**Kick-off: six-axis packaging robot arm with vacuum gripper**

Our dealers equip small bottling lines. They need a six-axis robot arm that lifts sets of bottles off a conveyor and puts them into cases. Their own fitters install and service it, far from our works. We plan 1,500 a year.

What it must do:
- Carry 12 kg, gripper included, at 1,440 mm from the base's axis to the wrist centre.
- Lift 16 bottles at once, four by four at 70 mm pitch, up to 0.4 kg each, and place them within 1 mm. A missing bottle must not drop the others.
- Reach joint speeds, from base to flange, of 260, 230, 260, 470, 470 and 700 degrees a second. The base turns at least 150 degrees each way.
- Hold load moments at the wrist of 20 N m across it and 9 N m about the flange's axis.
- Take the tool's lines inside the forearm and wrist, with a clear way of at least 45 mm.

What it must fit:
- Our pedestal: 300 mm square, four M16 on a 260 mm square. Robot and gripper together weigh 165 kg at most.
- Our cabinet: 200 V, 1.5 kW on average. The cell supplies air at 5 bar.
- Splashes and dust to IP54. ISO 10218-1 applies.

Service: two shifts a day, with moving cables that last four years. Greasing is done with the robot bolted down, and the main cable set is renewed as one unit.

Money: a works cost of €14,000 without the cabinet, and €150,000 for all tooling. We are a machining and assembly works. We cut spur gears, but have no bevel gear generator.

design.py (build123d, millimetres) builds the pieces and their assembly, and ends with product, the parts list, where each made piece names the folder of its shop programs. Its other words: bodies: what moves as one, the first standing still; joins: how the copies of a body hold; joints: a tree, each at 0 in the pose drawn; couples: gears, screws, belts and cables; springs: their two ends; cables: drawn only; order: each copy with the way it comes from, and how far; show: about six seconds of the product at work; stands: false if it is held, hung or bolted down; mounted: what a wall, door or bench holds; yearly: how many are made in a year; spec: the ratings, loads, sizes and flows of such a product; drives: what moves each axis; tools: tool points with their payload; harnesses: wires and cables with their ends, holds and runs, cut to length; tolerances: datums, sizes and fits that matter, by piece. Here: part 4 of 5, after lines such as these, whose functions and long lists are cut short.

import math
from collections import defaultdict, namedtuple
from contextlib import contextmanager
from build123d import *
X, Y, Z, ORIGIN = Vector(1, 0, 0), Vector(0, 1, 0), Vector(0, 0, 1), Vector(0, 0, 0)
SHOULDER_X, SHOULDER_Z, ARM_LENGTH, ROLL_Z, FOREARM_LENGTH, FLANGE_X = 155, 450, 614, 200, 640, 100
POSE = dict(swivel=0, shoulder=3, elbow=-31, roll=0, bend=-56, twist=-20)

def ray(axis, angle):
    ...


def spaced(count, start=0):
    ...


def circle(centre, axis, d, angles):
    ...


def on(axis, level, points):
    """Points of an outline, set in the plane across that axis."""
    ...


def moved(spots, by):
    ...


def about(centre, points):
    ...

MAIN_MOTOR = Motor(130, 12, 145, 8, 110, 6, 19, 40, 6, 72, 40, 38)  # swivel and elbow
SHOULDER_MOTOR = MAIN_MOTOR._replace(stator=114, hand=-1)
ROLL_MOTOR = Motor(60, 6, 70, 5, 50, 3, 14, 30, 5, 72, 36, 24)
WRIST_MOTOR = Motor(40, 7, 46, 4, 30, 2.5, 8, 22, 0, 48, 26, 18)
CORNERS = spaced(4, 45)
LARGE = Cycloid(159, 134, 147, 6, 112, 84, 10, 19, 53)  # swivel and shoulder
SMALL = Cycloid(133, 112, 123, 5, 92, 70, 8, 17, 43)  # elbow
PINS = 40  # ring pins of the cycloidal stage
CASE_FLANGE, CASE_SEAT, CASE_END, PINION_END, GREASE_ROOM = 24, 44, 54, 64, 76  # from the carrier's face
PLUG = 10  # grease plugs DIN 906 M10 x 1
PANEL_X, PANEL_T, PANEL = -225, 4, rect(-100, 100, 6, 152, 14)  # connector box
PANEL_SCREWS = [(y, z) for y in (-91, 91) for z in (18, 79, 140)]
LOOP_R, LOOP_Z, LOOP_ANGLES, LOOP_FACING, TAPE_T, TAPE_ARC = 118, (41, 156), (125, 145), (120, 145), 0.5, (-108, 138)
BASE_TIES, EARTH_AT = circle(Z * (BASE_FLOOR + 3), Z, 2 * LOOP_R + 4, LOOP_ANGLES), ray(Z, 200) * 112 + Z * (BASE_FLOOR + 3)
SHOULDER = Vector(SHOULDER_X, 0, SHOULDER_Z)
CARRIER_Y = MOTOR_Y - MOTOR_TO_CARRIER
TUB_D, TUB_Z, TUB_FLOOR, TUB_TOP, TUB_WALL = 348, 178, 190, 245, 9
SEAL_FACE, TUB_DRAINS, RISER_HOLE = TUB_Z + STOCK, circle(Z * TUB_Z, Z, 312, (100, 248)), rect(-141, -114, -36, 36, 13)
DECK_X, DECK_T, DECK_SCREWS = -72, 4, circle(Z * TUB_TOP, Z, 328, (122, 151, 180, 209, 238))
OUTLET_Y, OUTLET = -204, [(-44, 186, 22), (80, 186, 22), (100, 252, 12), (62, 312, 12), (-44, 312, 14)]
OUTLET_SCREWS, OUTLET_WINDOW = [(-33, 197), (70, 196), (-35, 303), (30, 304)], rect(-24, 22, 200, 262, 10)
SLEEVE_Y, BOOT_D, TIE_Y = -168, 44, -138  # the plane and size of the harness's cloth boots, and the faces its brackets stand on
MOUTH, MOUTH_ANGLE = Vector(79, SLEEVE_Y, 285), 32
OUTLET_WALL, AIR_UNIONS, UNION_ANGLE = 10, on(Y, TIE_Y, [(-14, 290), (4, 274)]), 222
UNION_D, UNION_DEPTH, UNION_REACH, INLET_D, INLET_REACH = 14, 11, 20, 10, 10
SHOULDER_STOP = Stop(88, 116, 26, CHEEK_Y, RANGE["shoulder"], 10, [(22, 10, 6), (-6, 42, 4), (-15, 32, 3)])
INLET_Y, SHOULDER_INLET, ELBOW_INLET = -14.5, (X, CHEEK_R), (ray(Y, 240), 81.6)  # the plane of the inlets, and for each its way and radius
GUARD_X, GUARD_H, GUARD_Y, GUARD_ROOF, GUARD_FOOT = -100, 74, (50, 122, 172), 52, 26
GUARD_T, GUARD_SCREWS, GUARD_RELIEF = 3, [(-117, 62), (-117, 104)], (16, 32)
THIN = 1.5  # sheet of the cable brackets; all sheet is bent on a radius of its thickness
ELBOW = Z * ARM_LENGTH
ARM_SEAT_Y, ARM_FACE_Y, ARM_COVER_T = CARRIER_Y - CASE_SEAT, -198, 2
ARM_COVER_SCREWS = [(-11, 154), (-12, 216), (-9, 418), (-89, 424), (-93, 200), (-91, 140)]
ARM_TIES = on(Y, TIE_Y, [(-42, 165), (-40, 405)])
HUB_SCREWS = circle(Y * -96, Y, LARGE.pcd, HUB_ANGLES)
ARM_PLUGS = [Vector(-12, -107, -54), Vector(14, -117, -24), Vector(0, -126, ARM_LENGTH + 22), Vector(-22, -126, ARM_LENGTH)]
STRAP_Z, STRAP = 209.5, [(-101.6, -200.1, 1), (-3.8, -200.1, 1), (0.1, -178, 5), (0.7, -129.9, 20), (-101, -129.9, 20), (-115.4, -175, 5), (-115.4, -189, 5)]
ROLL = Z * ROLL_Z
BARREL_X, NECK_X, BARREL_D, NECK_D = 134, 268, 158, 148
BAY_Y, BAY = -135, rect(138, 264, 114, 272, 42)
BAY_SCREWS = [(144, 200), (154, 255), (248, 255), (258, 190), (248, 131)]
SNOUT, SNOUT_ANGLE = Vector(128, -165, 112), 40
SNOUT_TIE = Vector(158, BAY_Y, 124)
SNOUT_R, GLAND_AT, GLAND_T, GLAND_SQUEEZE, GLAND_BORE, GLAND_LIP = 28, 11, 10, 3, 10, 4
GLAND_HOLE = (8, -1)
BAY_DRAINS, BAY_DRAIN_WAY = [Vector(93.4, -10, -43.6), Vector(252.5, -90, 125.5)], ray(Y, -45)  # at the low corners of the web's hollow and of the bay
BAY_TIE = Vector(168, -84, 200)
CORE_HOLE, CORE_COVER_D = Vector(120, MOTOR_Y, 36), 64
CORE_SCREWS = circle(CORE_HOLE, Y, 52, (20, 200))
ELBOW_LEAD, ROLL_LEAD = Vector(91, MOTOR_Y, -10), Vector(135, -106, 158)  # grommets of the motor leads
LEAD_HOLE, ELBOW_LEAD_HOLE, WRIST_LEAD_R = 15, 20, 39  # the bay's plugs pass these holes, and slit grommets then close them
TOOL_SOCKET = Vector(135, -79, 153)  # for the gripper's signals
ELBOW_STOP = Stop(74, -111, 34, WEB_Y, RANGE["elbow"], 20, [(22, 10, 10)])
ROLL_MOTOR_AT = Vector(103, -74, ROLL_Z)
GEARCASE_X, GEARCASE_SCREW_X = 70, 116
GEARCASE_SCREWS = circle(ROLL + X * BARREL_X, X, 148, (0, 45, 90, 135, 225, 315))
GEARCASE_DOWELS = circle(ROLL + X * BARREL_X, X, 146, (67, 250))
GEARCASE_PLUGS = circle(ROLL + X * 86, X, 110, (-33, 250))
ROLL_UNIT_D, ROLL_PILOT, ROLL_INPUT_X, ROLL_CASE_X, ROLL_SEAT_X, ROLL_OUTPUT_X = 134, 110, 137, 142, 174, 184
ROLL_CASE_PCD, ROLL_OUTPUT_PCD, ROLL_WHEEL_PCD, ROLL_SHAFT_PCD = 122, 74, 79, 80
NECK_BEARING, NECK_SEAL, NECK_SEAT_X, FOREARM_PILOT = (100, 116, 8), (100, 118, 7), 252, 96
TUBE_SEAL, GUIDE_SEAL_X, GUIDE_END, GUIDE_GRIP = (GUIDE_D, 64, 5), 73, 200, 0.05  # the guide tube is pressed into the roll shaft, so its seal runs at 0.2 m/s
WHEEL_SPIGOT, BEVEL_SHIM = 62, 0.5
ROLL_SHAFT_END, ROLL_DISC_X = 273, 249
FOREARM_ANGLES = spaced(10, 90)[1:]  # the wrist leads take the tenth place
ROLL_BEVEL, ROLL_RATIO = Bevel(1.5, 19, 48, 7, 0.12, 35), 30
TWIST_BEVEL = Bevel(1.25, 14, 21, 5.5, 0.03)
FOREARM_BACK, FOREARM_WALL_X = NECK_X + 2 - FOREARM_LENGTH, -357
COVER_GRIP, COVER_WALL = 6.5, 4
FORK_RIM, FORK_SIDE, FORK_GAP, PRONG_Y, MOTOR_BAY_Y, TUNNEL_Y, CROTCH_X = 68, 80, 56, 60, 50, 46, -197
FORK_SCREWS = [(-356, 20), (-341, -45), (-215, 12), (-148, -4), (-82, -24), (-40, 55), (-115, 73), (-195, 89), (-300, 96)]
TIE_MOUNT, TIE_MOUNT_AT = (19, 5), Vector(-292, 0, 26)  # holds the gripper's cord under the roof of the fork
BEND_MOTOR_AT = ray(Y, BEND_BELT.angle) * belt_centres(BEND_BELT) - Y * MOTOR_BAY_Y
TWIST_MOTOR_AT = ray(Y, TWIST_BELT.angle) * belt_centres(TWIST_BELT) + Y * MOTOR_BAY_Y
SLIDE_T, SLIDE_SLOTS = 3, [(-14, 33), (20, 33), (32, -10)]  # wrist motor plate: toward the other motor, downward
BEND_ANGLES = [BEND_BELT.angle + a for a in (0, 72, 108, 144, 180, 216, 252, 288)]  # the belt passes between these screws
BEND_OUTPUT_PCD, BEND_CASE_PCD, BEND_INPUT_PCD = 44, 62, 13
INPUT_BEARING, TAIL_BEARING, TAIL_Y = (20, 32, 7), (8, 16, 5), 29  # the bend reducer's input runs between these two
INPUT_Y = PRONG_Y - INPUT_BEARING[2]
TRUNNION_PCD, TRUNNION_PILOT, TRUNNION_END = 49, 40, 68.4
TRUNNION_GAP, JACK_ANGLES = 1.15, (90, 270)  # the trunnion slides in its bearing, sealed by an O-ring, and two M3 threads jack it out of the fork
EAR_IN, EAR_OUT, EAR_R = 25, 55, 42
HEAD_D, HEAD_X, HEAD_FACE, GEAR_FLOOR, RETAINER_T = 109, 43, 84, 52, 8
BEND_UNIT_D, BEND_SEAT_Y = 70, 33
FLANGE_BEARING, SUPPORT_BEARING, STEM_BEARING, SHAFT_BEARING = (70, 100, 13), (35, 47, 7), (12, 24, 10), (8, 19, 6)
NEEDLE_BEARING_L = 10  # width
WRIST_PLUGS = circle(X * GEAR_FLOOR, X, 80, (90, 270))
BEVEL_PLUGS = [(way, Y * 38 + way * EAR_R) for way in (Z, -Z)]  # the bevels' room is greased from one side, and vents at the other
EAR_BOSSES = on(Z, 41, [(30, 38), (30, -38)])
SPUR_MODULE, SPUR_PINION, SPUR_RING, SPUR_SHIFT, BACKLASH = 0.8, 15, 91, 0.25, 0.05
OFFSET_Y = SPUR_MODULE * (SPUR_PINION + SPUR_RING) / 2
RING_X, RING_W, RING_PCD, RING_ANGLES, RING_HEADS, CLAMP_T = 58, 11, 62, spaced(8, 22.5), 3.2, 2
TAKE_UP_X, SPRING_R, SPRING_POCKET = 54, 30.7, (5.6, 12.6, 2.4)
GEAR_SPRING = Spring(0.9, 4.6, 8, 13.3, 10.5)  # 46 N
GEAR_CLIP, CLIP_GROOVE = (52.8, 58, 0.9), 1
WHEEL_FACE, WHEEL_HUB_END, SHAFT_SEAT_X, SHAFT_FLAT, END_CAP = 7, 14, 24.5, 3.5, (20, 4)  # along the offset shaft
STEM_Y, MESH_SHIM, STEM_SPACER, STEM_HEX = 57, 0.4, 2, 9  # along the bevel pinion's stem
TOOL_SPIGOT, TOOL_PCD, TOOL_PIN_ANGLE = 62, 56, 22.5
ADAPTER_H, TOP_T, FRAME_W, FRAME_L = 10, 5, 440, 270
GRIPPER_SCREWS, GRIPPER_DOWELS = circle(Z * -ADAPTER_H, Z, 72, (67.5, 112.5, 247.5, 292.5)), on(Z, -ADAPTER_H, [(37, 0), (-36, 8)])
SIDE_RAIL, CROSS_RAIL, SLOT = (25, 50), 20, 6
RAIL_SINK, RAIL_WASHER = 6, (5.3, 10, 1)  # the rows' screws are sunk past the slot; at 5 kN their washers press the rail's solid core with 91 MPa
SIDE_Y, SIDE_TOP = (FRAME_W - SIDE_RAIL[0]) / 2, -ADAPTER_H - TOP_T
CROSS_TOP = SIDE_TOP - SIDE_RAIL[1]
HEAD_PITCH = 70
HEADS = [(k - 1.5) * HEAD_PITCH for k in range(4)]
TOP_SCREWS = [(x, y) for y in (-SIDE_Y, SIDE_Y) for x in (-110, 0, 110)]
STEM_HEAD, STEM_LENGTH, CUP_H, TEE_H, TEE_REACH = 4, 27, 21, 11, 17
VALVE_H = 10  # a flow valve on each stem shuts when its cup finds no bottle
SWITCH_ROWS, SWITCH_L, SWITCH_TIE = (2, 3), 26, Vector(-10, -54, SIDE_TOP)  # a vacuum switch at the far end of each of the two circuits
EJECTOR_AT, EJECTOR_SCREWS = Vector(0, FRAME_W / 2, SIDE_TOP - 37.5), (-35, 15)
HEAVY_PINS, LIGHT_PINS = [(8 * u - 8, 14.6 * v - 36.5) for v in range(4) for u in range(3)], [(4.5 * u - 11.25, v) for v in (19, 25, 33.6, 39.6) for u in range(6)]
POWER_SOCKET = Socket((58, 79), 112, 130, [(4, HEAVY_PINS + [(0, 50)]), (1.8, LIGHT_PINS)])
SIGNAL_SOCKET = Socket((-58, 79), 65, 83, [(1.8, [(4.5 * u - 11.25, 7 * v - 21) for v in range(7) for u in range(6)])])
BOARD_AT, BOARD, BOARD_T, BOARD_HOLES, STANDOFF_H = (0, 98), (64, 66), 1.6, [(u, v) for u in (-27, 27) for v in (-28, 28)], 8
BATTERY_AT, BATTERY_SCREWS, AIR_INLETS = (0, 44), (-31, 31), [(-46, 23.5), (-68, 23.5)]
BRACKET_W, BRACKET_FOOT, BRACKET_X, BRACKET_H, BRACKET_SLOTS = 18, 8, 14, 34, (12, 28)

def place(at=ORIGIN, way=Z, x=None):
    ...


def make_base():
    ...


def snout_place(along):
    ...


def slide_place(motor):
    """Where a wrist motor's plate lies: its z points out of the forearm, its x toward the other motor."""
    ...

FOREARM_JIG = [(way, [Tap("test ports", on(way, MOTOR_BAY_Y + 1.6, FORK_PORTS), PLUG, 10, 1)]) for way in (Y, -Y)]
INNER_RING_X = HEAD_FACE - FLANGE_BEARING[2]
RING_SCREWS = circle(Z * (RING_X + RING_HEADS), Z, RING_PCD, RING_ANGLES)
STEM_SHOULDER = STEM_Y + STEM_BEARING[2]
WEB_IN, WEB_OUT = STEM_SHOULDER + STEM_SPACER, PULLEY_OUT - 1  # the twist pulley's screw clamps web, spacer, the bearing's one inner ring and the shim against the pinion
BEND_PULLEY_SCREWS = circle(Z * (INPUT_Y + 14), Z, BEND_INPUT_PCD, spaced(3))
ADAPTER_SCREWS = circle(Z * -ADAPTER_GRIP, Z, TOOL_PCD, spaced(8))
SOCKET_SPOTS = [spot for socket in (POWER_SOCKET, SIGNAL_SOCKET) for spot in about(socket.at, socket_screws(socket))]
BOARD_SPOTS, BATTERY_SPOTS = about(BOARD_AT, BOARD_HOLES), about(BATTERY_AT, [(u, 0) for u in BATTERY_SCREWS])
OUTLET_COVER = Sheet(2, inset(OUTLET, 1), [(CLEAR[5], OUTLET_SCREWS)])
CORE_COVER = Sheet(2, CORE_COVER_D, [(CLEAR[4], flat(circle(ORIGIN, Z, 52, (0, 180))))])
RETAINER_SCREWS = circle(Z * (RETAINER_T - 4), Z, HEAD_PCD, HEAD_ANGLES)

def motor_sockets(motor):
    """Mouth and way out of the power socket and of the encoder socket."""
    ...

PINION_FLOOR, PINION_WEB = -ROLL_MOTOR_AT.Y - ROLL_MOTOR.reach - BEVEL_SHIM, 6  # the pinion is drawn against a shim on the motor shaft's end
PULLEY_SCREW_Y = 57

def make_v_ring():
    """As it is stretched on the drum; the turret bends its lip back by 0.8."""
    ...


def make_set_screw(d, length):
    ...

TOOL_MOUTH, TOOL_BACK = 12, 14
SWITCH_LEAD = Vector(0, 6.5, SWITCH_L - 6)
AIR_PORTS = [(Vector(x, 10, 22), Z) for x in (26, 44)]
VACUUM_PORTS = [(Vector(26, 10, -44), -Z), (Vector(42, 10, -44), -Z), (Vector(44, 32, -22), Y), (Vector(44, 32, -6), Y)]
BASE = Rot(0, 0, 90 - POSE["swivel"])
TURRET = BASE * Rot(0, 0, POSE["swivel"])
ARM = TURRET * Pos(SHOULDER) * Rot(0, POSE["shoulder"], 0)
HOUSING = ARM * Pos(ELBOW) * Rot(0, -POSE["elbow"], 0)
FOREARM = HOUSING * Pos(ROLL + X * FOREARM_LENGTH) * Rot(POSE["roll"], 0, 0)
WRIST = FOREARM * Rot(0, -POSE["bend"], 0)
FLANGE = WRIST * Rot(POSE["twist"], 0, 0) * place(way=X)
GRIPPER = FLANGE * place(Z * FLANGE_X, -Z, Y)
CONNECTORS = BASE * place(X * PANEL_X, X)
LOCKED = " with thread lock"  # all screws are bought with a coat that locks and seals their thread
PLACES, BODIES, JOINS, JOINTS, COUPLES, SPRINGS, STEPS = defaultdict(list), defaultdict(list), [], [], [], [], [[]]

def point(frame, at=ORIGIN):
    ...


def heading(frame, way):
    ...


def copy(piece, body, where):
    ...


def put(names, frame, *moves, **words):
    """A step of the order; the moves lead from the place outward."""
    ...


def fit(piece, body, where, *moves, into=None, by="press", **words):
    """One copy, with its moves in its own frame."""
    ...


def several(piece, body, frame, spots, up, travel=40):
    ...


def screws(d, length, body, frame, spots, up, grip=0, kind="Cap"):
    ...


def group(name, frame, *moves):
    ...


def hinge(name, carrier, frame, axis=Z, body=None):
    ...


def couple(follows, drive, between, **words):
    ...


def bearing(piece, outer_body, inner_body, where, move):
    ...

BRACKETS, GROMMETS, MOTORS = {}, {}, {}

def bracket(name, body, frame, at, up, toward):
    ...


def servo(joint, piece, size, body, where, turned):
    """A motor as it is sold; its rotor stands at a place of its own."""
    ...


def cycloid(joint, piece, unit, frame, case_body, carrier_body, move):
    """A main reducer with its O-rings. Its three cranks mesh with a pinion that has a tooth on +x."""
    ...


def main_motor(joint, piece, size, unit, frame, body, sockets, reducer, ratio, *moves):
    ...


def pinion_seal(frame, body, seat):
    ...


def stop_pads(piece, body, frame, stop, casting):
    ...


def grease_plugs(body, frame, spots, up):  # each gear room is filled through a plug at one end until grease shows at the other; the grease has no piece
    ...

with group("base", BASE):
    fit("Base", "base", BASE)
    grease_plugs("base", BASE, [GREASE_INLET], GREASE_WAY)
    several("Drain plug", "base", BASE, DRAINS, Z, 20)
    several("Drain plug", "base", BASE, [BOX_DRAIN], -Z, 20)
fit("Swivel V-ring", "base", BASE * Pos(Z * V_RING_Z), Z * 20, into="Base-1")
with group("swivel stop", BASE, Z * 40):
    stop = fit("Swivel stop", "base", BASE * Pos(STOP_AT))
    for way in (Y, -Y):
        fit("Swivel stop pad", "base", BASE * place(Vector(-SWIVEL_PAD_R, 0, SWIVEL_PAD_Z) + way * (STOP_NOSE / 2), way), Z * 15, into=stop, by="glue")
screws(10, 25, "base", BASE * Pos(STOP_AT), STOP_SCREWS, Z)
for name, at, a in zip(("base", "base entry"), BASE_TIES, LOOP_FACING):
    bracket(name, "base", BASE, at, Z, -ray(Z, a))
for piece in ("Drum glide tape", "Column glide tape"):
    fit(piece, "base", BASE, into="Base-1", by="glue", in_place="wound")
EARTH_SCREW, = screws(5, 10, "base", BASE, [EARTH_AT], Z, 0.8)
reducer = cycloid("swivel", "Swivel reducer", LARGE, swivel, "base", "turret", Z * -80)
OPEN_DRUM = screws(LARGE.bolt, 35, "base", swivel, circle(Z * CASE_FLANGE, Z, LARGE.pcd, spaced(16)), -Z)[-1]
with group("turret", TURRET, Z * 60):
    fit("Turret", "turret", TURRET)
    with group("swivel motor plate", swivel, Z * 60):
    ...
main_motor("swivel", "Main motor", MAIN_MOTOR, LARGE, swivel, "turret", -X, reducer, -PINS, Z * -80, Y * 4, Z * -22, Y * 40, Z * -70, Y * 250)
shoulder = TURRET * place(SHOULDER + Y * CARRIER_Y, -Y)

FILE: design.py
hinge("shoulder", "turret", ARM * Pos(Y * ARM_SEAT_Y), Y, "lower arm")
stop_pads("Arm stop pad", "turret", TURRET * Pos(SHOULDER), SHOULDER_STOP, "Turret-1")
grease_plugs("turret", TURRET, [SHOULDER + Y * INLET_Y + SHOULDER_INLET[0] * SHOULDER_INLET[1]], SHOULDER_INLET[0])
pinion_seal(shoulder, "turret", "Turret-1")
reducer = cycloid("shoulder", "Shoulder reducer", LARGE, shoulder, "lower arm", "turret", Z * 60)
PLACES["Shoulder reducer case"][0] = ARM * place(Y * CARRIER_Y, -Y)
main_motor("shoulder", "Shoulder motor", SHOULDER_MOTOR, LARGE, shoulder, "turret", -X, reducer, PINS, Z * -130)
fit("Lower arm", "lower arm", ARM, Y * -60)
screws(LARGE.bolt, 45, "lower arm", ARM, HUB_SCREWS, -Y)
grease_plugs("lower arm", ARM, ARM_PLUGS, -Y)
for name, at in zip(("arm low", "arm high"), ARM_TIES):
    bracket(name, "lower arm", ARM, at, -Y, -X)

# Elbow
elbow, elbow_case = HOUSING * place(Y * CARRIER_Y, -Y), ARM * place(ELBOW + Y * CARRIER_Y, -Y)
hinge("elbow", "lower arm", HOUSING * Pos(Y * ARM_SEAT_Y), -Y, "elbow housing")
reducer = cycloid("elbow", "Elbow reducer", SMALL, elbow, "lower arm", "elbow housing", Z * -60)
PLACES["Elbow reducer case"][0] = elbow_case
screws(SMALL.bolt, 30, "lower arm", elbow_case, circle(Z * CASE_FLANGE, Z, SMALL.pcd, spaced(16)), -Z)
with group("elbow housing", HOUSING, Y * 60):
    fit("Elbow housing", "elbow housing", HOUSING)
    stop_pads("Elbow stop pad", "elbow housing", HOUSING, ELBOW_STOP, "Elbow housing-1")
    grease_plugs("elbow housing", HOUSING, [Y * INLET_Y + ELBOW_INLET[0] * ELBOW_INLET[1]], ELBOW_INLET[0])
    several("Drain plug", "elbow housing", HOUSING, BAY_DRAINS, BAY_DRAIN_WAY, 20)
    several("Tool socket", "elbow housing", HOUSING, [TOOL_SOCKET], -X)
    pinion_seal(elbow, "elbow housing", "Elbow housing-1")
    bracket("snout", "elbow housing", HOUSING, SNOUT_TIE, -Y, ray(Y, SNOUT_ANGLE + 90))
    bracket("bay", "elbow housing", HOUSING, BAY_TIE, -Y, Z)
main_motor("elbow", "Main motor", MAIN_MOTOR, SMALL, elbow, "elbow housing", X, reducer, PINS, Z * -130)

# Roll
roll, roll_output, roll_apex = HOUSING * place(ROLL, X), HOUSING * place(ROLL, X) * Rot(0, 0, POSE["roll"]), Vector(ROLL_MOTOR_AT.X, 0, ROLL_Z)
hinge("roll", "elbow housing", roll * Pos(Z * ROLL_SEAT_X), body="forearm")
hinge("roll input", "elbow housing", roll * Pos(Z * ROLL_CASE_X))
with group("roll reducer", roll, Z * -160):
    reducer = put([copy("Roll reducer case", "elbow housing", roll), copy("Roll reducer flexspline", "forearm", roll_output), copy("Roll reducer wave generator", "roll input", roll)], roll)
    with group("roll shaft", roll, Z * 130):
        fit("Guide tube", "forearm", roll_output, Z * -30, into=fit("Roll shaft", "forearm", roll_output))
    for a in spaced(10):
        fit("Cap screw M5x16" + LOCKED, "forearm", roll_output * Rot(0, 0, a) * Pos(ROLL_OUTPUT_PCD / 2, 0, ROLL_OUTPUT_X + 7), Z * 20, X * 40)
    where = roll_output * place((0, WRIST_LEAD_R, ROLL_DISC_X), -Z)
    GROMMETS["wrist lead"] = fit("Lead grommet", "forearm", where, Z * 20, X * -40, into="Roll shaft-1"), where
    fit("Roll wheel shim", "roll input", roll * Pos(Z * (ROLL_INPUT_X - BEVEL_SHIM)), Z * -80)
    roll_wheel = fit("Roll bevel wheel", "roll input", HOUSING * place(roll_apex, X, -Y), Z * -80)
    screws(3, 10, "roll input", roll, circle(Z * ROLL_INPUT_X, Z, ROLL_WHEEL_PCD, CORNERS), -Z, 4 + BEVEL_SHIM)
screws(6, 45, "elbow housing", roll, circle(Z * ROLL_CASE_X, Z, ROLL_CASE_PCD, spaced(8)), -Z)
rings = bearing("Neck bearing", "elbow housing", "forearm", roll * Pos(Z * NECK_SEAT_X), Z * 40)
JOINS.append([rings[1], "Roll shaft-1", "press"])
fit("Neck seal", "elbow housing", roll * Pos(Z * (NECK_X - NECK_SEAL[2])), Z * 30, into="Elbow housing-1")
JOINS += [[pin, "Elbow housing-1", "press"] for pin in several("Dowel", "elbow housing", HOUSING, moved(GEARCASE_DOWELS, X * 7), -X)]
roll_pinion = HOUSING * place(roll_apex, -Y) * Rot(0, 0, 180 / ROLL_BEVEL.pinion)
with group("roll gear case", HOUSING, X * -70):  # it goes on with its motor, so that the spiral teeth come into mesh along the wheel's axis
    fit("Roll gear case", "elbow housing", HOUSING)
    fit("Tube seal", "elbow housing", roll * place(Z * (GUIDE_SEAL_X + TUBE_SEAL[2]), -Z), Z * -70, into="Roll gear case-1")
    grease_plugs("elbow housing", HOUSING, GEARCASE_PLUGS, -X)
    with group("roll motor", HOUSING, Y * -60):
        servo("roll", "Roll motor", ROLL_MOTOR, "elbow housing", HOUSING * place(ROLL_MOTOR_AT, -Y, -Z), roll_pinion * Pos(Z * -ROLL_MOTOR_AT.Y))
        fit("Roll pinion shim", "roll rotor", roll_pinion * Pos(Z * PINION_FLOOR), Z * -20)
        couple("roll input", "roll", [reducer[2], reducer[1]], ratio=-ROLL_RATIO, unit=True)
        couple("roll rotor", "roll input", [fit("Roll bevel pinion", "roll rotor", roll_pinion, Z * -30), roll_wheel], ratio=-ROLL_BEVEL.wheel / ROLL_BEVEL.pinion)
        screws(ROLL_MOTOR.key, 16, "roll rotor", roll_pinion, [Z * PINION_FLOOR], -Z, PINION_WEB)
    screws(ROLL_MOTOR.bolt, 16, "elbow housing", HOUSING, circle(ROLL_MOTOR_AT, Y, ROLL_MOTOR.pcd, CORNERS), -Y, ROLL_MOTOR.flange)
screws(5, 30, "elbow housing", HOUSING, GEARCASE_SCREWS, -X, BARREL_X - GEARCASE_SCREW_X)
fit("Forearm", "forearm", FOREARM, X * 30)
for side, (ports,) in FOREARM_JIG:
    grease_plugs("forearm", FOREARM, ports.spots, side)
ARM_BUILT = screws(5, 20, "forearm", FOREARM, circle(X * FOREARM_WALL_X, X, ROLL_SHAFT_PCD, FOREARM_ANGLES), X)[-1]
fit("Tie mount", "forearm", FOREARM * place(TIE_MOUNT_AT, -Z, X), Z * 30, into="Forearm-1", by="glue")
for name, piece, where in (("elbow lead", "Elbow lead grommet", HOUSING * place(ELBOW_LEAD, Y)), ("roll lead", "Roll lead grommet", HOUSING * place(ROLL_LEAD, -X))):
    GROMMETS[name] = fit(piece, "elbow housing", where, Z * 15, into="Elbow housing-1"), where
GROMMETS["gland"] = fit("Snout gland", "elbow housing", HOUSING * snout_place(GLAND_AT), X * -70, into="Elbow housing-1", by="glue"), HOUSING * snout_place(GLAND_AT) * Pos(*GLAND_HOLE, GLAND_T / 2 + 3)

head, right, left, bend_case = WRIST * place(way=X), FOREARM * place(way=-Y), FOREARM * place(way=Y), WRIST * place(way=-Y)
offset_turn = -POSE["twist"] * SPUR_RING % 360 / SPUR_PINION
taken_up = math.degrees(2 * BACKLASH / (SPUR_MODULE * SPUR_RING))
offset = WRIST * place(Y * OFFSET_Y, X) * Rot(0, 0, offset_turn)
stem = WRIST * place(way=Y) * Rot(0, 0, (180 - offset_turn * TWIST_BEVEL.wheel) / TWIST_BEVEL.pinion)
hinge("bend", "forearm", WRIST, -Y, "wrist")
hinge("twist", "wrist", head * Pos(Z * HEAD_FACE), body="flange")
hinge("bend input", "forearm", right * Pos(Z * 48))
hinge("offset shaft", "wrist", offset * Pos(Z * GEAR_FLOOR))
hinge("twist input", "wrist", left * Pos(Z * PRONG_Y))

with group("wrist", FOREARM, X * 130):
    fit("Wrist body", "wrist", WRIST)
    screws(6, 8, "wrist", WRIST, WRIST_PLUGS, -X, GEAR_FLOOR - HEAD_X, "Set")
    screws(4, 10, "wrist", WRIST, EAR_BOSSES, Z)  # they keep the equipment threads clean
    for way, at in BEVEL_PLUGS:
        screws(6, 8, "wrist", WRIST, [at], way, 0, "Set")
    fit("Tube seal", "wrist", head * place(Z * GEAR_FLOOR, -Z), Z * -50, into="Wrist body-1")
    where = offset * Pos(Z * (GEAR_FLOOR - NEEDLE_BEARING_L))
    cup, _ = put([copy("Needle bearing cup", "wrist", where), copy("Needle bearing needles", "offset shaft", where)], where, Z * 50)
    rings = bearing("Offset shaft bearing", "wrist", "offset shaft", offset * Pos(Z * SHAFT_SEAT_X), Z * -80)
    offset_shaft = fit("Offset pinion shaft", "offset shaft", offset, Z * 90)  # a push fit; its end screw clamps wheel, spacer and inner ring against its shoulder
    JOINS += [[cup, "Wrist body-1", "press"], [rings[0], "Wrist body-1", "press"]]  # pressed journals are k5 and dowels m6, drawn at their plain size
    fit("Wheel spacer", "offset shaft", offset * Pos(Z * WHEEL_HUB_END), Z * -70)
    twist_wheel, = put([copy("Twist bevel wheel", "offset shaft", offset)], WRIST, X * -10, Y * 40)
    fit("End washer", "offset shaft", offset * place(Z * WHEEL_FACE, -Z), Z * 60)
    screws(4, 10, "offset shaft", offset, [Z * WHEEL_FACE], -Z, 1, "Button")
    fit("End cap", "wrist", WRIST * place((END_CAP[1] + 1.5 - EAR_R, OFFSET_Y, 0), -X), Z * 20, into="Wrist body-1")
    with group("flange", FLANGE, Z * 60):
        fit("Tool flange", "flange", FLANGE)
        bearing("Flange bearing", "wrist", "flange", FLANGE * Pos(Z * INNER_RING_X), Z * -50)
        fit("Clamp ring", "flange", FLANGE * Pos(Z * (INNER_RING_X - CLAMP_T)), Z * -40)
        ring_gear = fit("Ring gear", "flange", FLANGE * Rot(0, 0, -taken_up), Z * -40)
        screws(3, 16, "flange", FLANGE, RING_SCREWS, -Z)
        for a in spaced(4):
            where = FLANGE * Rot(0, 0, a) * place((SPRING_R, -GEAR_SPRING.fitted / 2, RING_X), Y)
            name, = put([copy("Gear spring", "flange", where)], FLANGE, Z * -30)
            SPRINGS.append({"copy": name, "from": ["flange", point(where)], "to": ["flange", point(where, Z * GEAR_SPRING.fitted)]})
        fit("Take-up gear", "flange", FLANGE * Rot(0, 0, taken_up), Z * -30)
        fit("Gear circlip", "flange", FLANGE * Pos(Z * (TAKE_UP_X - CLIP_GROOVE + 0.05)), Z * -20, into="Tool flange-1", by="snap")
        fit("Dowel", "flange", FLANGE * Pos(circle(Z * (FLANGE_X - 6), Z, TOOL_PCD, [TOOL_PIN_ANGLE])[0]), Z * 20, into="Tool flange-1")
    fit("Bearing retainer", "wrist", head * Pos(Z * HEAD_FACE), Z * 30)
    screws(4, 12, "wrist", head * Pos(Z * HEAD_FACE), RETAINER_SCREWS, Z)
    fit("Flange seal", "wrist", head * Pos(Z * (HEAD_FACE + 1)), Z * 30, into="Bearing retainer-1")
    support = bearing("Support bearing", "wrist", "forearm", left * Pos(Z * (EAR_OUT - SUPPORT_BEARING[2])), Z * 20)
    tail = bearing("Tail bearing", "wrist", "bend input", right * Pos(Z * TAIL_Y), Z * 40)
    reducer = put([copy("Bend reducer case", "wrist", bend_case), copy("Bend reducer flexspline", "forearm", right), copy("Bend reducer wave generator", "bend input", right)], right, Z * 40)
    screws(3, 20, "wrist", bend_case, circle(Z * BEND_SEAT_Y, Z, BEND_CASE_PCD, spaced(8)), Z, 14)
with group("bend pulley", right, Z * 30):
    driven = {"bend": fit("Bend pulley", "bend input", right)}
    rings = bearing("Input bearing", "forearm", "bend input", right * Pos(Z * INPUT_Y), Z * -20)  # it also centres the reducer in the fork, and seals it
    JOINS += [[rings[1], driven["bend"], "press"], [tail[0], "Wrist body-1", "press"]]
fit("Input bearing keeper", "forearm", right * Pos(Z * PRONG_Y), Z * 30)
screws(4, 12, "forearm", right, circle(Z * PRONG_Y, Z, BEND_OUTPUT_PCD, BEND_ANGLES), Z, THIN)
screws(3, 20, "bend input", right, BEND_PULLEY_SCREWS, Z)
with group("trunnion", left, Z * 40):
    trunnion = fit("Trunnion", "forearm", left)
    rings = bearing("Stem bearing", "forearm", "twist input", left * Pos(Z * STEM_Y), Z * -30)
    with group("bevel pinion", left, Z * -40):
        twist_pinion = fit("Twist bevel pinion", "twist input", stem * Pos(Z * OFFSET_Y))
        fit("Twist mesh shim", "twist input", stem * Pos(Z * (STEM_Y - MESH_SHIM)), Z * 30)
    JOINS += [[rings[0], trunnion, "press"], [rings[1], twist_pinion, "press"], [support[0], "Wrist body-1", "press"]]
    fit("Trunnion O-ring", "forearm", left * Pos(Z * (EAR_OUT + TRUNNION_GAP / 2)), Z * -20)
screws(3, 8, "forearm", left, circle(Z * PRONG_Y, Z, TRUNNION_PCD, spaced(6)), Z, 4, "Button")
fit("Pulley spacer", "twist input", stem * Pos(Z * STEM_SHOULDER), Z * 20)
driven["twist"] = fit("Twist pulley", "twist input", stem, Z * 20)
fit("End washer", "twist input", stem * Pos(Z * WEB_OUT), Z * 20)
screws(4, 10, "twist input", stem, [Z * WEB_OUT], Z, 1, "Button")
couple("bend input", "bend", [reducer[2], reducer[0]], ratio=81, unit=True)
couple("offset shaft", "twist", [offset_shaft, ring_gear], ratio=-SPUR_RING / SPUR_PINION)
couple("twist input", "offset shaft", [twist_pinion, twist_wheel], ratio=-TWIST_BEVEL.wheel / TWIST_BEVEL.pinion)

# Wrist motors and belts
for joint, at in (("twist", TWIST_MOTOR_AT), ("bend", BEND_MOTOR_AT)):
    slide = FOREARM * slide_place(at)
    with group(joint + " motor", slide, Z * 120):
        servo(joint, "Wrist motor", WRIST_MOTOR, "forearm", slide * place(way=-Z), slide * place(way=-Z))
        fit("Wrist motor plate", "forearm", slide, Z * 30)
        screws(4, 8, "forearm", slide, circle(Z * SLIDE_T, Z, WRIST_MOTOR.pcd, CORNERS), Z)
        driver = fit(joint.capitalize() + " motor pulley", joint + " rotor", slide * Pos(Z * -MOTOR_BAY_Y), Z * 30)
        several("Set screw M3x4" + LOCKED, joint + " rotor", slide, [(WRIST_MOTOR.shaft / 2 + 3.5, 0, PULLEY_SCREW_Y - MOTOR_BAY_Y)], X)
    screws(4, 10, "forearm", slide, on(Z, SLIDE_T, SLIDE_SLOTS), Z)
    band = fit(joint.capitalize() + " belt", "forearm", FOREARM * place(ORIGIN, Y * math.copysign(1, at.Y), Vector(at.X, 0, at.Z)), in_place="wound")
    couple(joint + " rotor", joint + " input", [driver, driven[joint]], belt=band)

# Connector plate with sockets, air inlets, board and battery; then the covers.
# Plate, gear case, retainer, trunnion, strain wave units and cast covers are bedded in liquid gasket, which has no piece
with group("connector plate", CONNECTORS, Z * -60):
    fit("Connector plate", "base", CONNECTORS * Pos(Z * -PANEL_T))
    for piece, socket in (("Power socket", POWER_SOCKET), ("Encoder socket", SIGNAL_SOCKET)):
        several(piece, "base", CONNECTORS, on(Z, -PANEL_T, [socket.at]), -Z)
    screws(4, 8, "base", CONNECTORS, on(Z, -PANEL_T, SOCKET_SPOTS), -Z, 4)
    put([copy("Air inlet", "base", CONNECTORS * Pos(*at)) for at in AIR_INLETS], CONNECTORS, Z * -30)
    several("Inlet nut", "base", CONNECTORS, on(Z, 0, AIR_INLETS), Z)
    several("Standoff", "base", CONNECTORS, on(Z, 0, BOARD_SPOTS), Z)
    fit("Encoder board", "base", CONNECTORS * Pos(*BOARD_AT, STANDOFF_H), Z * 30)
    screws(3, 6, "base", CONNECTORS, on(Z, STANDOFF_H, BOARD_SPOTS), Z, BOARD_T)
    fit("Battery pack", "base", CONNECTORS * Pos(*BATTERY_AT), Z * 30)
    screws(3, 6, "base", CONNECTORS, on(Z, 3, BATTERY_SPOTS), Z)
screws(5, 12, "base", CONNECTORS, on(Z, -PANEL_T, PANEL_SCREWS), -Z)
fit("Turret deck", "turret", TURRET * Pos(Z * TUB_TOP), Z * 30, X * -150)
screws(5, 12, "turret", TURRET, DECK_SCREWS, Z, DECK_T)
fit("Plug guard", "turret", TURRET * Pos(GUARD_X, 0, TUB_TOP + DECK_T), Z * 40)
screws(4, 8, "turret", TURRET, on(Z, TUB_TOP + DECK_T, GUARD_SCREWS), Z, GUARD_T)
fit("Outlet cover", "turret", TURRET * place(Y * OUTLET_Y, -Y), Z * 40)
screws(5, 12, "turret", TURRET, on(Y, OUTLET_Y, OUTLET_SCREWS), -Y, OUTLET_COVER.thickness)
fit("Arm cover", "lower arm", ARM * place(Y * ARM_FACE_Y, -Y), Z * 30)
screws(5, 12, "lower arm", ARM, on(Y, ARM_FACE_Y, ARM_COVER_SCREWS), -Y, ARM_COVER_T)
fit("Hose strap", "lower arm", ARM * Pos(Z * STRAP_Z), into="Lower arm-1", by="tie", in_place="tied")
fit("Core hole cover", "elbow housing", HOUSING * place(CORE_HOLE, Y, CORE_SCREWS[0] - CORE_HOLE), Z * 20, X * 60)
screws(4, 10, "elbow housing", HOUSING, CORE_SCREWS, Y, CORE_COVER.thickness)
fit("Elbow side cover", "elbow housing", HOUSING, Y * -70, into="Snout gland-1")
screws(4, 12, "elbow housing", HOUSING, on(Y, BAY_Y, BAY_SCREWS), -Y, 5)
for piece, way in (("Left fork cover", Y), ("Right fork cover", -Y)):
    fit(piece, "forearm", FOREARM, way * 20)
    screws(4, 12, "forearm", FOREARM, on(way, FORK_RIM, FORK_SCREWS), way, COVER_GRIP)

# Gripper: it is built and leak-tested on the bench, and goes on in one piece
with group("gripper adapter", GRIPPER, Z * -20):
    adapter = fit("Gripper adapter", "flange", GRIPPER)
    for at in GRIPPER_DOWELS:
        fit("Dowel", "flange", GRIPPER * Pos(at - Z * 4), Z * -20, into=adapter)
screws(4, 14, "flange", GRIPPER, ADAPTER_SCREWS, -Z)
STEM_Z, FITTINGS, SWITCHES = CROSS_TOP - CROSS_RAIL, [], []
TEE_Z = STEM_Z + STEM_LENGTH + VALVE_H + TEE_H
with group("gripper", GRIPPER, Z * -30):
    for y in (-SIDE_Y, SIDE_Y):
        with group("left rail" if y > 0 else "right rail", GRIPPER, Z * -30):
            rail = fit("Side rail", "flange", GRIPPER * Pos(0, y, SIDE_TOP - SIDE_RAIL[1] / 2))
            nuts = [place((x, y, SIDE_TOP), Z) for x, _ in TOP_SCREWS[:3]] + [place((x, y, CROSS_TOP), -Z) for x in HEADS] + [place(EJECTOR_AT + X * x, Y) for x in EJECTOR_SCREWS if y > 0]
            put([copy("Slot nut", "flange", GRIPPER * where) for where in nuts], GRIPPER, X * FRAME_L)
            for way in (X, -X):
                fit("Rail cap", "flange", PLACES["Side rail"][-1] * place(way * (FRAME_L / 2), way), Z * 20, into=rail)
    fit("Gripper plate", "flange", GRIPPER * Pos(Z * SIDE_TOP), Z * 20)
    screws(5, 12, "flange", GRIPPER, on(Z, -ADAPTER_H, TOP_SCREWS), Z, kind="Button")
    bracket("gripper", "flange", GRIPPER, SWITCH_TIE, -Z, X)
    for row, x in enumerate(HEADS, 1):
        spots = [Vector(x, y, STEM_Z) for y in HEADS]
        with group(f"pick row {row}", GRIPPER, Z * -50):
            fit("Cross rail", "flange", GRIPPER * Pos(x, 0, CROSS_TOP - CROSS_RAIL / 2))
            put([copy("Pick stem", "flange", GRIPPER * Pos(s)) for s in spots], GRIPPER, Z * -40)
            several("Stem nut", "flange", GRIPPER, moved(spots, Z * CROSS_RAIL), Z)
            several("Flow valve", "flange", GRIPPER, moved(spots, Z * STEM_LENGTH), Z)
            first, *rest = moved(spots, Z * (STEM_LENGTH + VALVE_H))
            FITTINGS.append(several("Push-in tee" if row in SWITCH_ROWS else "Push-in elbow", "flange", GRIPPER, [first], Z) + several("Push-in tee", "flange", GRIPPER, rest, Z))
            if row in SWITCH_ROWS:
                where = GRIPPER * place((x, HEADS[0] - TEE_REACH, TEE_Z), -Y, Z * math.copysign(1, x))
                SWITCHES.append((fit("Vacuum switch", "flange", where, Z * 20, into=FITTINGS[-1][0]), where))
            put([copy("Suction cup", "flange", GRIPPER * Pos(s - Z * STEM_HEAD)) for s in spots], GRIPPER, Z * -20)
        rail_seats = [(x, y, STEM_Z + RAIL_SINK) for y in (-SIDE_Y, SIDE_Y)]
        several("Rail washer", "flange", GRIPPER, rail_seats, -Z)
        screws(5, 20, "flange", GRIPPER, rail_seats, -Z, RAIL_WASHER[2])
    fit("Vacuum ejector", "flange", GRIPPER * Pos(EJECTOR_AT), Y * 30)
    screws(5, 25, "flange", GRIPPER, [EJECTOR_AT + X * x for x in EJECTOR_SCREWS], Y, 20)
screws(6, 16, "flange", GRIPPER, GRIPPER_SCREWS, -Z, TOP_T)


# ======== Wiring. The controller stands in its own cabinet
# Rails: 200 V three-phase from six servo amplifiers (swivel and elbow 5.4 A, shoulder 8.5 A, roll 2.5 A, bend and twist 1.3 A, three times that at peak;
#        the first three on contacts of 40 A, the rest on contacts of 10 A),
#        24 V for the six holding brakes from the brake output (0.5 A large, 0.3 A small), and protective earth: all through the power socket;
#        5 V 0.9 A for the six encoders, fused on the encoder board, and one serial pair for each: all through the encoder socket;
#        24 V from two inputs of the cell for the gripper's vacuum switches, also through the encoder socket, and on from the tool socket through the hollow wrist;
#        3.6 V from the battery pack through the board's diodes, which keeps the encoders' turn counts.
# The stop buttons of cabinet and pendant open the contactors ahead of the amplifiers and drop the brakes.
# Air: two 5 bar lines from the cell's valves enter at the connector plate, cross the swivel with the wires, leave the turret at its outlet,
#      and climb outside the arm to the twin ejector, which draws on the four rows of cups.
# Each serial pair is a twisted and screened cable, whose drain wire joins the second GND pin at both ends.
# The leads of the elbow's and the roll's motor and the wrist's harness part from the arm's at six plug pairs under the elbow's side cover, so the arm's goes in and out whole.
# Its loop is laid in the open drum and tied to the turret while that hangs above it; the wrist's coil is wound on the roll shaft on the bench.
# Slack in the connector box lets the plate come off by 200 mm, for the battery and the plugs.

PHASES = dict(swivel=("AWG16", 5.4, 0.5), shoulder=("AWG14", 8.5, 0.5), elbow=("AWG16", 5.4, 0.5), roll=("AWG20", 2.5, 0.3), bend=("AWG22", 1.3, 0.3), twist=("AWG22", 1.3, 0.3))
POWER_PINS = (("U", "red"), ("V", "white"), ("W", "blue"), ("PE", "green-yellow"), ("BRAKE+", "black"), ("BRAKE-", "grey"))
ENCODER_PINS, SERIAL_PINS = {1: ("+5V", "red"), 2: ("GND", "black"), 5: ("BAT", "orange")}, {3: ("DATA+", "blue"), 4: ("DATA-", "white"), 6: ("GND", "brown")}
SERIAL_CABLE = {"kind": "3x0.14 screened robot cable, twisted pair and drain wire", "d": 2.8}
PLUG_PAIRS = {"wrist power": ("Micro-Fit 2x6", (180, -168, 192)), "wrist encoder": ("Nano-Fit 2x6", (178, -146, 192)), "roll power": ("Micro-Fit 2x3", (206, -170, 196)), "roll encoder": ("Nano-Fit 2x3", (206, -150, 196)),
              "elbow power": ("Mini-Fit 2x3", (232, -168, 194)), "elbow encoder": ("Nano-Fit 2x4", (234, -146, 194))}
SWITCH_WIRES = [(f"VACUUM_{k}{pole}", colour) for k, colours in ((1, ("brown", "white")), (2, ("blue", "black"))) for pole, colour in zip("+-", colours)]


def net(joint, signal):
    return signal if signal in ("PE", "+5V", "GND", "BAT") else f"{joint.upper()}_{signal}"


def way(frame, *points):
    return [point(frame, p) for p in points]


def end(on_copy, by, frame, at, out, **words):
    return {"on": on_copy, "by": by, "at": point(frame, at), "out": heading(frame, out), **words}


def breakout(frame, at, along):
    return {"at": point(frame, at), "along": heading(frame, Vector(along).normalized())}


def tie(name, off=13, height=20, slope=0, **words):
    return {"tie": BRACKETS[name][0], **breakout(BRACKETS[name][1], (BRACKET_X - off, 0, height), ray(X, slope)), **words}


def grommet(name):
    bush, where = GROMMETS[name]
    return {"by": bush, "after": bush, **breakout(where, Z * -3, Z)}


def socket_end(piece, socket, count, first=0, **words):
    spots = about(socket.at, [pin for _, pins in socket.contacts for pin in pins][first:first + count])
    return end(piece + "-1", "ferrule", CONNECTORS, (*socket.at, 7), Z, pins={str(k): point(CONNECTORS, (*p, 7)) for k, p in enumerate(spots, first + 1)}, **words)


def later(step, items):
    return {name: {"after": step, **item} for name, item in items.items()}


def motor_ends(*joints):
    ends = {}
    for joint in joints:
        (_, brake, encoder, _), size, where = MOTORS[joint]
        plugs = ("M17 6", "M12 8") if size.side > 100 else ("lead", "lead") if size is ROLL_MOTOR else ("Micro-Fit 2x3", "Nano-Fit 2x3")
        for kind, part, plug, (at, out) in zip(("power", "encoder"), (brake, encoder), plugs, motor_sockets(size)):
            ends[f"{joint} motor {kind}"] = end(part, plug, where, at, out, row=heading(where, Z.cross(out)), **({"pitch": 1.2} if plug == "lead" else {"keyed": "marked sleeve and lead length"}))
    return ends


def pair_ends(branch, mate):
    """One side of the plug pairs of a branch."""
    return {name: {"by": plug, "at": point(HOUSING, at), "out": heading(HOUSING, Z if mate == "Arm" else -Z), "row": heading(HOUSING, X), "body": "elbow housing", "mates": f"{mate}.{name}"}
            for name, (plug, at) in PLUG_PAIRS.items() if name.startswith(branch)}


def contact(station, joint, kind, n):
    """The end and the pin that carry pin n of a motor's plug: in the base, in the bay, or at the motor."""
    k = list(PHASES).index(joint)
    if station == "motor":
        return f"{joint} motor {kind}", n
    if station == "bay":
        return (f"{joint} {kind}", n) if k < 4 else (f"wrist {kind}", 6 * (k - 4) + n)
    if kind == "encoder":
        return f"{'arm' if k < 3 else 'wrist'} encoders", 6 * (k % 3) + n
    return "power", 6 * k + 1 + n if k >= 3 else 4 * k + n if n < 5 else 2 * k + 9 + n


def conductors(*legs):
    """Wires and serial cables of legs (joint, from, to)."""
    wires, cables = [], []
    for joint, *stations in legs:
        size, amps, brake = PHASES[joint]
        both = lambda kind, n: [contact(station, joint, kind, n) for station in stations]
        pins = lambda kind, n: [f"{name}.{pin}" for name, pin in both(kind, n)]
        wires += [[net(joint, s), *pins("power", n), f"{size if n < 5 else 'AWG22'} PTFE flex {colour}", (amps, amps, amps, 0, brake, brake)[n - 1]] for n, (s, colour) in enumerate(POWER_PINS, 1)]
        wires += [[s, *pins("encoder", n), f"AWG26 PTFE {colour}", 0.15 if n < 3 else 0.02] for n, (s, colour) in ENCODER_PINS.items()]
        cables.append({**SERIAL_CABLE, **{side: name for side, (name, _) in zip(("from", "to"), both("encoder", 1))},
                       "cores": [[net(joint, s), *(str(pin) for _, pin in both("encoder", n)), colour, 0.02] for n, (s, colour) in SERIAL_PINS.items()]})
    return {"wires": wires, "cables": cables}


def sleeved(*via, cover="sleeve"):
    return {"via": list(via), "cover": cover}


def hose(name, ends, via):
    return {"name": name, "after": "Vacuum ejector-1", "ends": dict(zip("ab", ends)), "runs": [["a", *via, "b"]], "cables": [{"kind": "blue PU air hose 6 mm", "d": 6, "from": "a", "to": "b"}]}


TRUNK = conductors(*((joint, "base", "motor" if k < 2 else "bay") for k, joint in enumerate(PHASES)))
ROLL_LOOP = [(200 + a / 40, 46, a) for a in range(50, 950, 45)] + [(230, 41, 972)]  # x, radius and angle of a coil round the shaft, which opens and closes like a clock spring
SWIVEL_LOOP = [(100, 39), (70, 36), (38, 38), (18, 56), (10, 96), (18, 136), (38, 152), (70, 152), (100, 150)]  # angle and height
HARNESSES = [
    {"name": "Arm", "after": OPEN_DRUM,
     "ends": {"power": socket_end("Power socket", POWER_SOCKET, 37), "switch inputs": socket_end("Encoder socket", SIGNAL_SOCKET, 4, 36),
              "arm encoders": {"board": "Encoder board-1", "ref": "J2", "keyed": "marked sleeve"}, "wrist encoders": {"board": "Encoder board-1", "ref": "J3", "keyed": "marked sleeve"},
              **{f"air in {k}": end(f"Air inlet-{k}", "fitting", CONNECTORS, (*at, INLET_REACH), Z) for k, at in enumerate(AIR_INLETS, 1)},
              "earth": end(EARTH_SCREW, "ring M5", BASE, EARTH_AT, Y, row=heading(BASE, Z)),
              **later(ARM_BUILT, {**{f"air out {k}": end(f"Air union-{k}", "fitting", where, (UNION_REACH, 0, -UNION_DEPTH), X) for k, where in enumerate(UNIONS, 1)},
                                  "tool socket": end("Tool socket-1", "JST PH 4", HOUSING, TOOL_SOCKET + X * TOOL_BACK, X, row=heading(HOUSING, Z)),
                                  **motor_ends("swivel", "shoulder"), **pair_ends("elbow", "Elbow motor"), **pair_ends("roll", "Roll motor"), **pair_ends("wrist", "Wrist")})},
     "holds": {**{name: tie(name, 12, LOOP_Z[0] - EARTH_AT.Z) for name in ("base", "base entry")}, "under": tie("under", 12, SEAL_FACE - LOOP_Z[1], -12), "riser": tie("riser", 12, 18, -6),
               **later(ARM_BUILT, {"floor": tie("floor", 9), "motors": tie("motors", 8.5), "snout": tie("snout", 5, 22), **{name: tie(name, 8.5, 22) for name in ("outlet", "arm low", "arm high")}}),
               "gland": grommet("gland"), "panel": breakout(BASE, (-148, -8, 100), (0, 9, -2)), "main motors": breakout(TURRET, (-52, 104, 248), (1, -1, 4)), "earth fork": breakout(BASE, (-125, -18, 43), (2, 9, -1))},
     "runs": [["power", 135, *way(BASE, (-158, 46, 86)), "panel"], ["arm encoders", 150, *way(BASE, (-172, 24, 122), (-150, 42, 108)), "panel"], ["wrist encoders", 135, *way(BASE, (-174, 18, 72), (-152, 34, 86)), "panel"],
              ["switch inputs", 185, *way(BASE, (-184, -52, 112), (-176, -10, 124), (-152, 24, 114)), "panel"],
              ["air in 1", 200, *way(BASE, (-182, -36, 30), (-166, 10, 44), (-152, 30, 74)), "panel"], ["air in 2", 228, *way(BASE, (-176, -56, 32), (-156, 6, 42), (-144, 32, 72)), "panel"],
              sleeved("panel", 156, *way(BASE, (-148, -44, 98), (-142, -64, 72), (-132, -48, 48)), "earth fork", 94, "base entry", cover="ties"), ["earth fork", 80, *way(BASE, (-116, 12, 34), (-104, 6, 27)), "earth"],
              ["floor", 115, *way(TURRET, (-72, -116, 236)), "air out 1"], ["floor", 118, *way(TURRET, (-60, -124, 226)), "air out 2"],
              sleeved("base entry", 40, "base", 564, *way(BASE, *(ray(Z, a) * LOOP_R + Z * z for a, z in SWIVEL_LOOP)), "under", 40.5, "riser", cover="spiral"),
              ["riser", 176, *way(TURRET, (-113, 34, 167), (-124, 2, 191), (-123, -40, 212)), "floor"],
              sleeved("floor", 310, *way(TURRET, *(ray(Z, a) * r + Z * z for a, r, z in ((229, 140, 216), (237, 130, 227), (229, 117, 235), (200, 122, 232), (175, 133, 228), (150, 141, 220)))), "motors", cover="ties"), ["motors", 61, "main motors"],
              sleeved("main motors", 80, *way(TURRET, (-62, 90, 286)), "swivel motor power"),
              sleeved("main motors", 155, *way(TURRET, (-36, 104, 300), (-38, 90, 336), (-52, 66, 343)), "swivel motor encoder"),
              sleeved("main motors", 250, *way(TURRET, (-36, 122, 320), (0, 148, 372), (52, 152, 384)), "shoulder motor power"),
              sleeved("main motors", 285, *way(TURRET, (-36, 130, 316), (0, 164, 362), (72, 184, 384)), "shoulder motor encoder"),
              sleeved("floor", 225, *way(TURRET, (-66, -112, 222), (-20, -116, 228), (4, -140, 236), (22, -158, 250)), "outlet", cover="ties"),
              sleeved("outlet", 405, *way(TURRET, (128, SLEEVE_Y, 326), (166, SLEEVE_Y, 410), (146, SLEEVE_Y, 495), (118, SLEEVE_Y, 565)), "arm low", cover="grey spiral"),
              sleeved("arm low", 241, "arm high", cover="grey spiral"),
              sleeved("arm high", 405, *way(ARM, (-50, -165, 480), (-28, -161, 575)), *way(HOUSING, (36, -162, 38), (100, -162, 86)), "gland", cover="grey spiral"),
              ["gland", 14.7, "snout"], *(["snout", length, name] for name, length in zip(PLUG_PAIRS, (65, 65, 90, 90, 105, 110))),
              ["snout", 150, *way(HOUSING, (182, -154, 146), (198, -132, 150), (188, -96, 146), (168, -80, 152)), "tool socket"]],
     "wires": TRUNK["wires"] + [["PE", f"power.{len(HEAVY_PINS) + 1}", "earth.1", "2.5 mm2 flex green-yellow"]]
              + [[name, f"switch inputs.{36 + n}", f"tool socket.{n}", f"AWG26 PTFE flex {colour}", 0.02] for n, (name, colour) in enumerate(SWITCH_WIRES, 1)],
     "cables": TRUNK["cables"] + [{"kind": "black PU air hose 6 mm", "d": 6, "from": f"air in {k}", "to": f"air out {k}"} for k in (1, 2)]},
    {"name": "Elbow motor", "after": ARM_BUILT,
     "ends": {**motor_ends("elbow"), **pair_ends("elbow", "Arm")},
     "holds": {"elbow lead": grommet("elbow lead"), "motor fork": breakout(HOUSING, ELBOW_LEAD + Y * 26, Y), "plug fork": breakout(HOUSING, (236, -128, 232), (1, -9, 1))},
     "runs": [["elbow power", 58, "plug fork"], ["elbow encoder", 37, "plug fork"],
              sleeved("plug fork", 420, *way(HOUSING, (242, -100, 214), (236, -94, 166), (208, -58, 132), (188, -22, 117), (160, -11, 74), (112, -12, 16)), "elbow lead", cover="ties"), sleeved("elbow lead", 29.3, "motor fork"),
              sleeved("motor fork", 115, *way(HOUSING, (89, 64, -44), (83, 92, -64)), "elbow motor power"), sleeved("motor fork", 170, *way(HOUSING, (96, 70, -52), (76, 122, -70)), "elbow motor encoder")],
     **conductors(("elbow", "bay", "motor"))},
    {"name": "Roll motor", "after": ARM_BUILT,
     "ends": {**motor_ends("roll"), **pair_ends("roll", "Arm")},
     "holds": {"roll lead": grommet("roll lead"), "motor fork": breakout(HOUSING, (97, -134, 148), (-1, -4, -1)), "plug fork": breakout(HOUSING, (210, -132, 232), (0, -9, 3))},
     "runs": [["roll power", 55, "plug fork"], ["roll encoder", 37, "plug fork"], ["plug fork", 148, *way(HOUSING, (214, -112, 205), (202, -116, 174), (172, -112, 160)), "roll lead"],
              sleeved("roll lead", 62, *way(HOUSING, (112, -110, 154)), "motor fork"),
              sleeved("motor fork", 60, *way(HOUSING, (92, -164, 146)), "roll motor power"), sleeved("motor fork", 80, *way(HOUSING, (88, -178, 143)), "roll motor encoder")],
     **conductors(("roll", "bay", "motor"))},
    {"name": "Wrist", "after": GROMMETS["wrist lead"][0],
     "ends": {**motor_ends("bend", "twist"), **later(ARM_BUILT, pair_ends("wrist", "Arm"))},
     "holds": {"bay": tie("bay", 5.5, slope=14, after=ARM_BUILT), "wrist lead": grommet("wrist lead"), "plug fork": breakout(HOUSING, (174, -134, 234), (-2, 9, 3)), "motor fork": breakout(FOREARM, (-300, 0, 37), X)},
     "runs": [["wrist power", 55, "plug fork"], ["wrist encoder", 39, "plug fork"], ["plug fork", 95, *way(HOUSING, (160, -114, 242), (146, -114, 222)), "bay"],
              sleeved("bay", 905, *way(HOUSING, (192, -88, 202), (197, -58, 182), *(ROLL + X * x - (Y * math.cos(math.radians(a)) + Z * math.sin(math.radians(a))) * r for x, r, a in ROLL_LOOP)), "wrist lead", cover="braid"),
              ["wrist lead", 90, "motor fork"],
              *(["motor fork", length, *way(FOREARM, *via), plug] for plug, length, via in (
                  ("twist motor power", 110, [(-274, 12, 52), (-268, 14, 80), (-268, -14, 76)]), ("twist motor encoder", 110, [(-270, -4, 50), (-262, -14, 78), (-266, -34, 76)]),
                  ("bend motor power", 110, [(-272, -14, 50), (-280, -8, 82), (-278, 16, 76)]), ("bend motor encoder", 110, [(-274, 6, 52), (-284, 18, 80), (-279, 35, 76)])))],
     **conductors(("bend", "bay", "motor"), ("twist", "bay", "motor"))},
    {"name": "Vacuum switches",
     "ends": {"plug": end("Tool socket-1", "M8 4", HOUSING, TOOL_SOCKET - X * TOOL_MOUTH, -X),
              **{f"switch {k}": end(name, "lead", where, SWITCH_LEAD, Y, row=heading(where, X), pitch=1.2) for k, (name, where) in enumerate(SWITCHES, 1)}},
     "holds": {"gripper": tie("gripper", 3), "tunnel": {"tie": "Tie mount-1", **breakout(FOREARM, TIE_MOUNT_AT - Z * (TIE_MOUNT[1] + 1.5), X)}},
     "runs": [sleeved("plug", 460, *way(HOUSING, (62, -68, 160), (44, -30, 190), (70, -10, 208), (NECK_X, 0, 210)), "tunnel", 470, *way(FOREARM, (-150, 0, 8), (-30, 0, 0)), *way(GRIPPER, (0, 0, 50), (0, -4, -18)), "gripper"),
              sleeved("gripper", 110, "switch 1"), sleeved("gripper", 105, "switch 2")],
     "wires": [[name, f"plug.{n + 1}", f"switch {n // 2 + 1}.{n % 2 + 1}", f"AWG26 PTFE flex {colour}", 0.02] for n, (name, colour) in enumerate(SWITCH_WIRES)]},

    {"name": "Encoder inlet", "after": "Battery pack-1",
     "ends": {"socket": socket_end("Encoder socket", SIGNAL_SOCKET, 14), "board": {"board": "Encoder board-1", "ref": "J1"}},
     "runs": [sleeved("socket", 110, *way(CONNECTORS, (-42, 84, 48)), "board", cover="twisted")],
     "wires": [[name, f"socket.{n}", f"board.{n}", f"{'AWG22' if n < 3 else 'AWG26'} PTFE {colour}", 0.9 if n < 3 else 0.02]
               for n, (name, colour) in enumerate([("+5V_IN", "red"), ("GND", "black")] + [(net(joint, SERIAL_PINS[n][0]), SERIAL_PINS[n][1]) for joint in PHASES for n in (3, 4)], 1)]},
    {"name": "Battery", "after": "Battery pack-1",
     "ends": {"pack": end("Battery pack-1", "lead", CONNECTORS, (BATTERY_AT[0], BATTERY_AT[1] + 8, 17), Z, row=heading(CONNECTORS, X), pitch=3), "board": {"board": "Encoder board-1", "ref": "J4"}},
     "runs": [["pack", 45, *way(CONNECTORS, (-4, 62, 34)), "board"]],
     "wires": [["CELL_A", "pack.1", "board.1", "AWG24 red", 0.01], ["GND", "pack.2", "board.2", "AWG24 black", 0.01]]}]

for row, (x, fittings, (port, out), length) in enumerate(zip(HEADS, FITTINGS, VACUUM_PORTS, (275, 235, 330, 360)), 1):
    mouth = lambda k, hand: end(fittings[k], "fitting", GRIPPER, (x, HEADS[k] + hand * TEE_REACH, TEE_Z), Y * hand)
    HARNESSES += [hose(f"Row {row} link {k + 1}", (mouth(k, 1), mouth(k + 1, -1)), [HEAD_PITCH - 2 * TEE_REACH + 0.2]) for k in range(3)]
    at, gap = EJECTOR_AT + port, x + (26 if row < 4 else -26)
    loop = [((gap + at.X) / 2, 214, -150 + 8 * row)] if out.Z else [(gap, 240, -112 - 3 * row), (at.X + 16, 290 + 8 * row, -96)]
    HARNESSES.append(hose(f"Row {row} vacuum", (mouth(3, 1), end("Vacuum ejector-1", "fitting", GRIPPER, at, out)), [length, *way(GRIPPER, ((x + gap) / 2, 156, -48), (gap, 180, -88), *loop)]))


def drawn(d, finish, stations):
    return {"d": d, "finish": finish, "through": [[body, point(frame, at), heading(frame, Vector(along).normalized())] for body, frame, at, along in stations]}


def air_line(k):
    """One of the two loose lines that the cell's builder straps to the arm: over the elbow, through the hollow roll axis, and down to the ejector."""
    s, port = 10.5 * k, EJECTOR_AT + AIR_PORTS[k][0]
    bight = ((-215, 30, -62), (8, 3, -3)) if k else ((-235, 150, -70), (9, 2, -1))
    stations = [("turret", UNIONS[k], Z * (OUTLET_WALL + 5), Z), ("turret", TURRET, MOUTH - Y * 29 - ray(Y, MOUTH_ANGLE + 90) * (9 + s), ray(Y, MOUTH_ANGLE - 12)), ("turret", TURRET, (208 + s, -182, 410), Z),
                ("lower arm", ARM, (-26, -207, 112 + s), (-6, -1, 6)), ("lower arm", ARM, (-96 - s / 2, -206, 158), (-6, 2, 6)), ("lower arm", ARM, (-110.3, s - 186, STRAP_Z), Z),
                ("lower arm", ARM, (-113, s - 170, 325), (0, 4, 9)), ("lower arm", ARM, (-112, s - 84, 475), (0, 6, 9)),
                ("elbow housing", HOUSING, (-84, s - 24, 40), (3, 2, 9)), ("elbow housing", HOUSING, (GEARCASE_X - 6, s - 14, ROLL_Z - 12), (9, 0, 2)),
                ("elbow housing", HOUSING, (NECK_X, s - 5, ROLL_Z), X), ("forearm", FOREARM, (-310, 12 - s, -34), (6, 3, -7)), ("forearm", FOREARM, *bight),
                ("flange", GRIPPER, (s - 5, 135, 66), (1, 7, -4)), ("flange", GRIPPER, port, -Z)]
    return drawn(10, "black rubber", stations)


def boot(*stations):
    """A cloth boot in which the wires lie loose where they cross a joint."""
    return drawn(BOOT_D, "#6f726a fabric", stations)


BOOTS = [boot(("turret", TURRET, MOUTH - ray(Y, MOUTH_ANGLE) * 16, ray(Y, MOUTH_ANGLE)), ("turret", TURRET, (166, SLEEVE_Y, 410), Z), ("lower arm", ARM, (-51, SLEEVE_Y, 150), (-1, 0, 9))),
         boot(("lower arm", ARM, (-50, SLEEVE_Y, 420), Z), ("lower arm", ARM, (-28, -164, 575), (5, 0, 8)), ("elbow housing", HOUSING, SNOUT + ray(Y, SNOUT_ANGLE) * (GLAND_AT - 1), ray(Y, SNOUT_ANGLE)))]


def copies(piece, shape):
    return [where * shape for where in PLACES[piece]]


if __name__ == "__main__":
    assembly = Compound(children=[
        *copies("Base", make_base()),  # Base
        *copies("Grease plug", make_set_screw(PLUG, 8)),  # Grease plug
        *copies("Swivel V-ring", make_v_ring()),  # Swivel V-ring
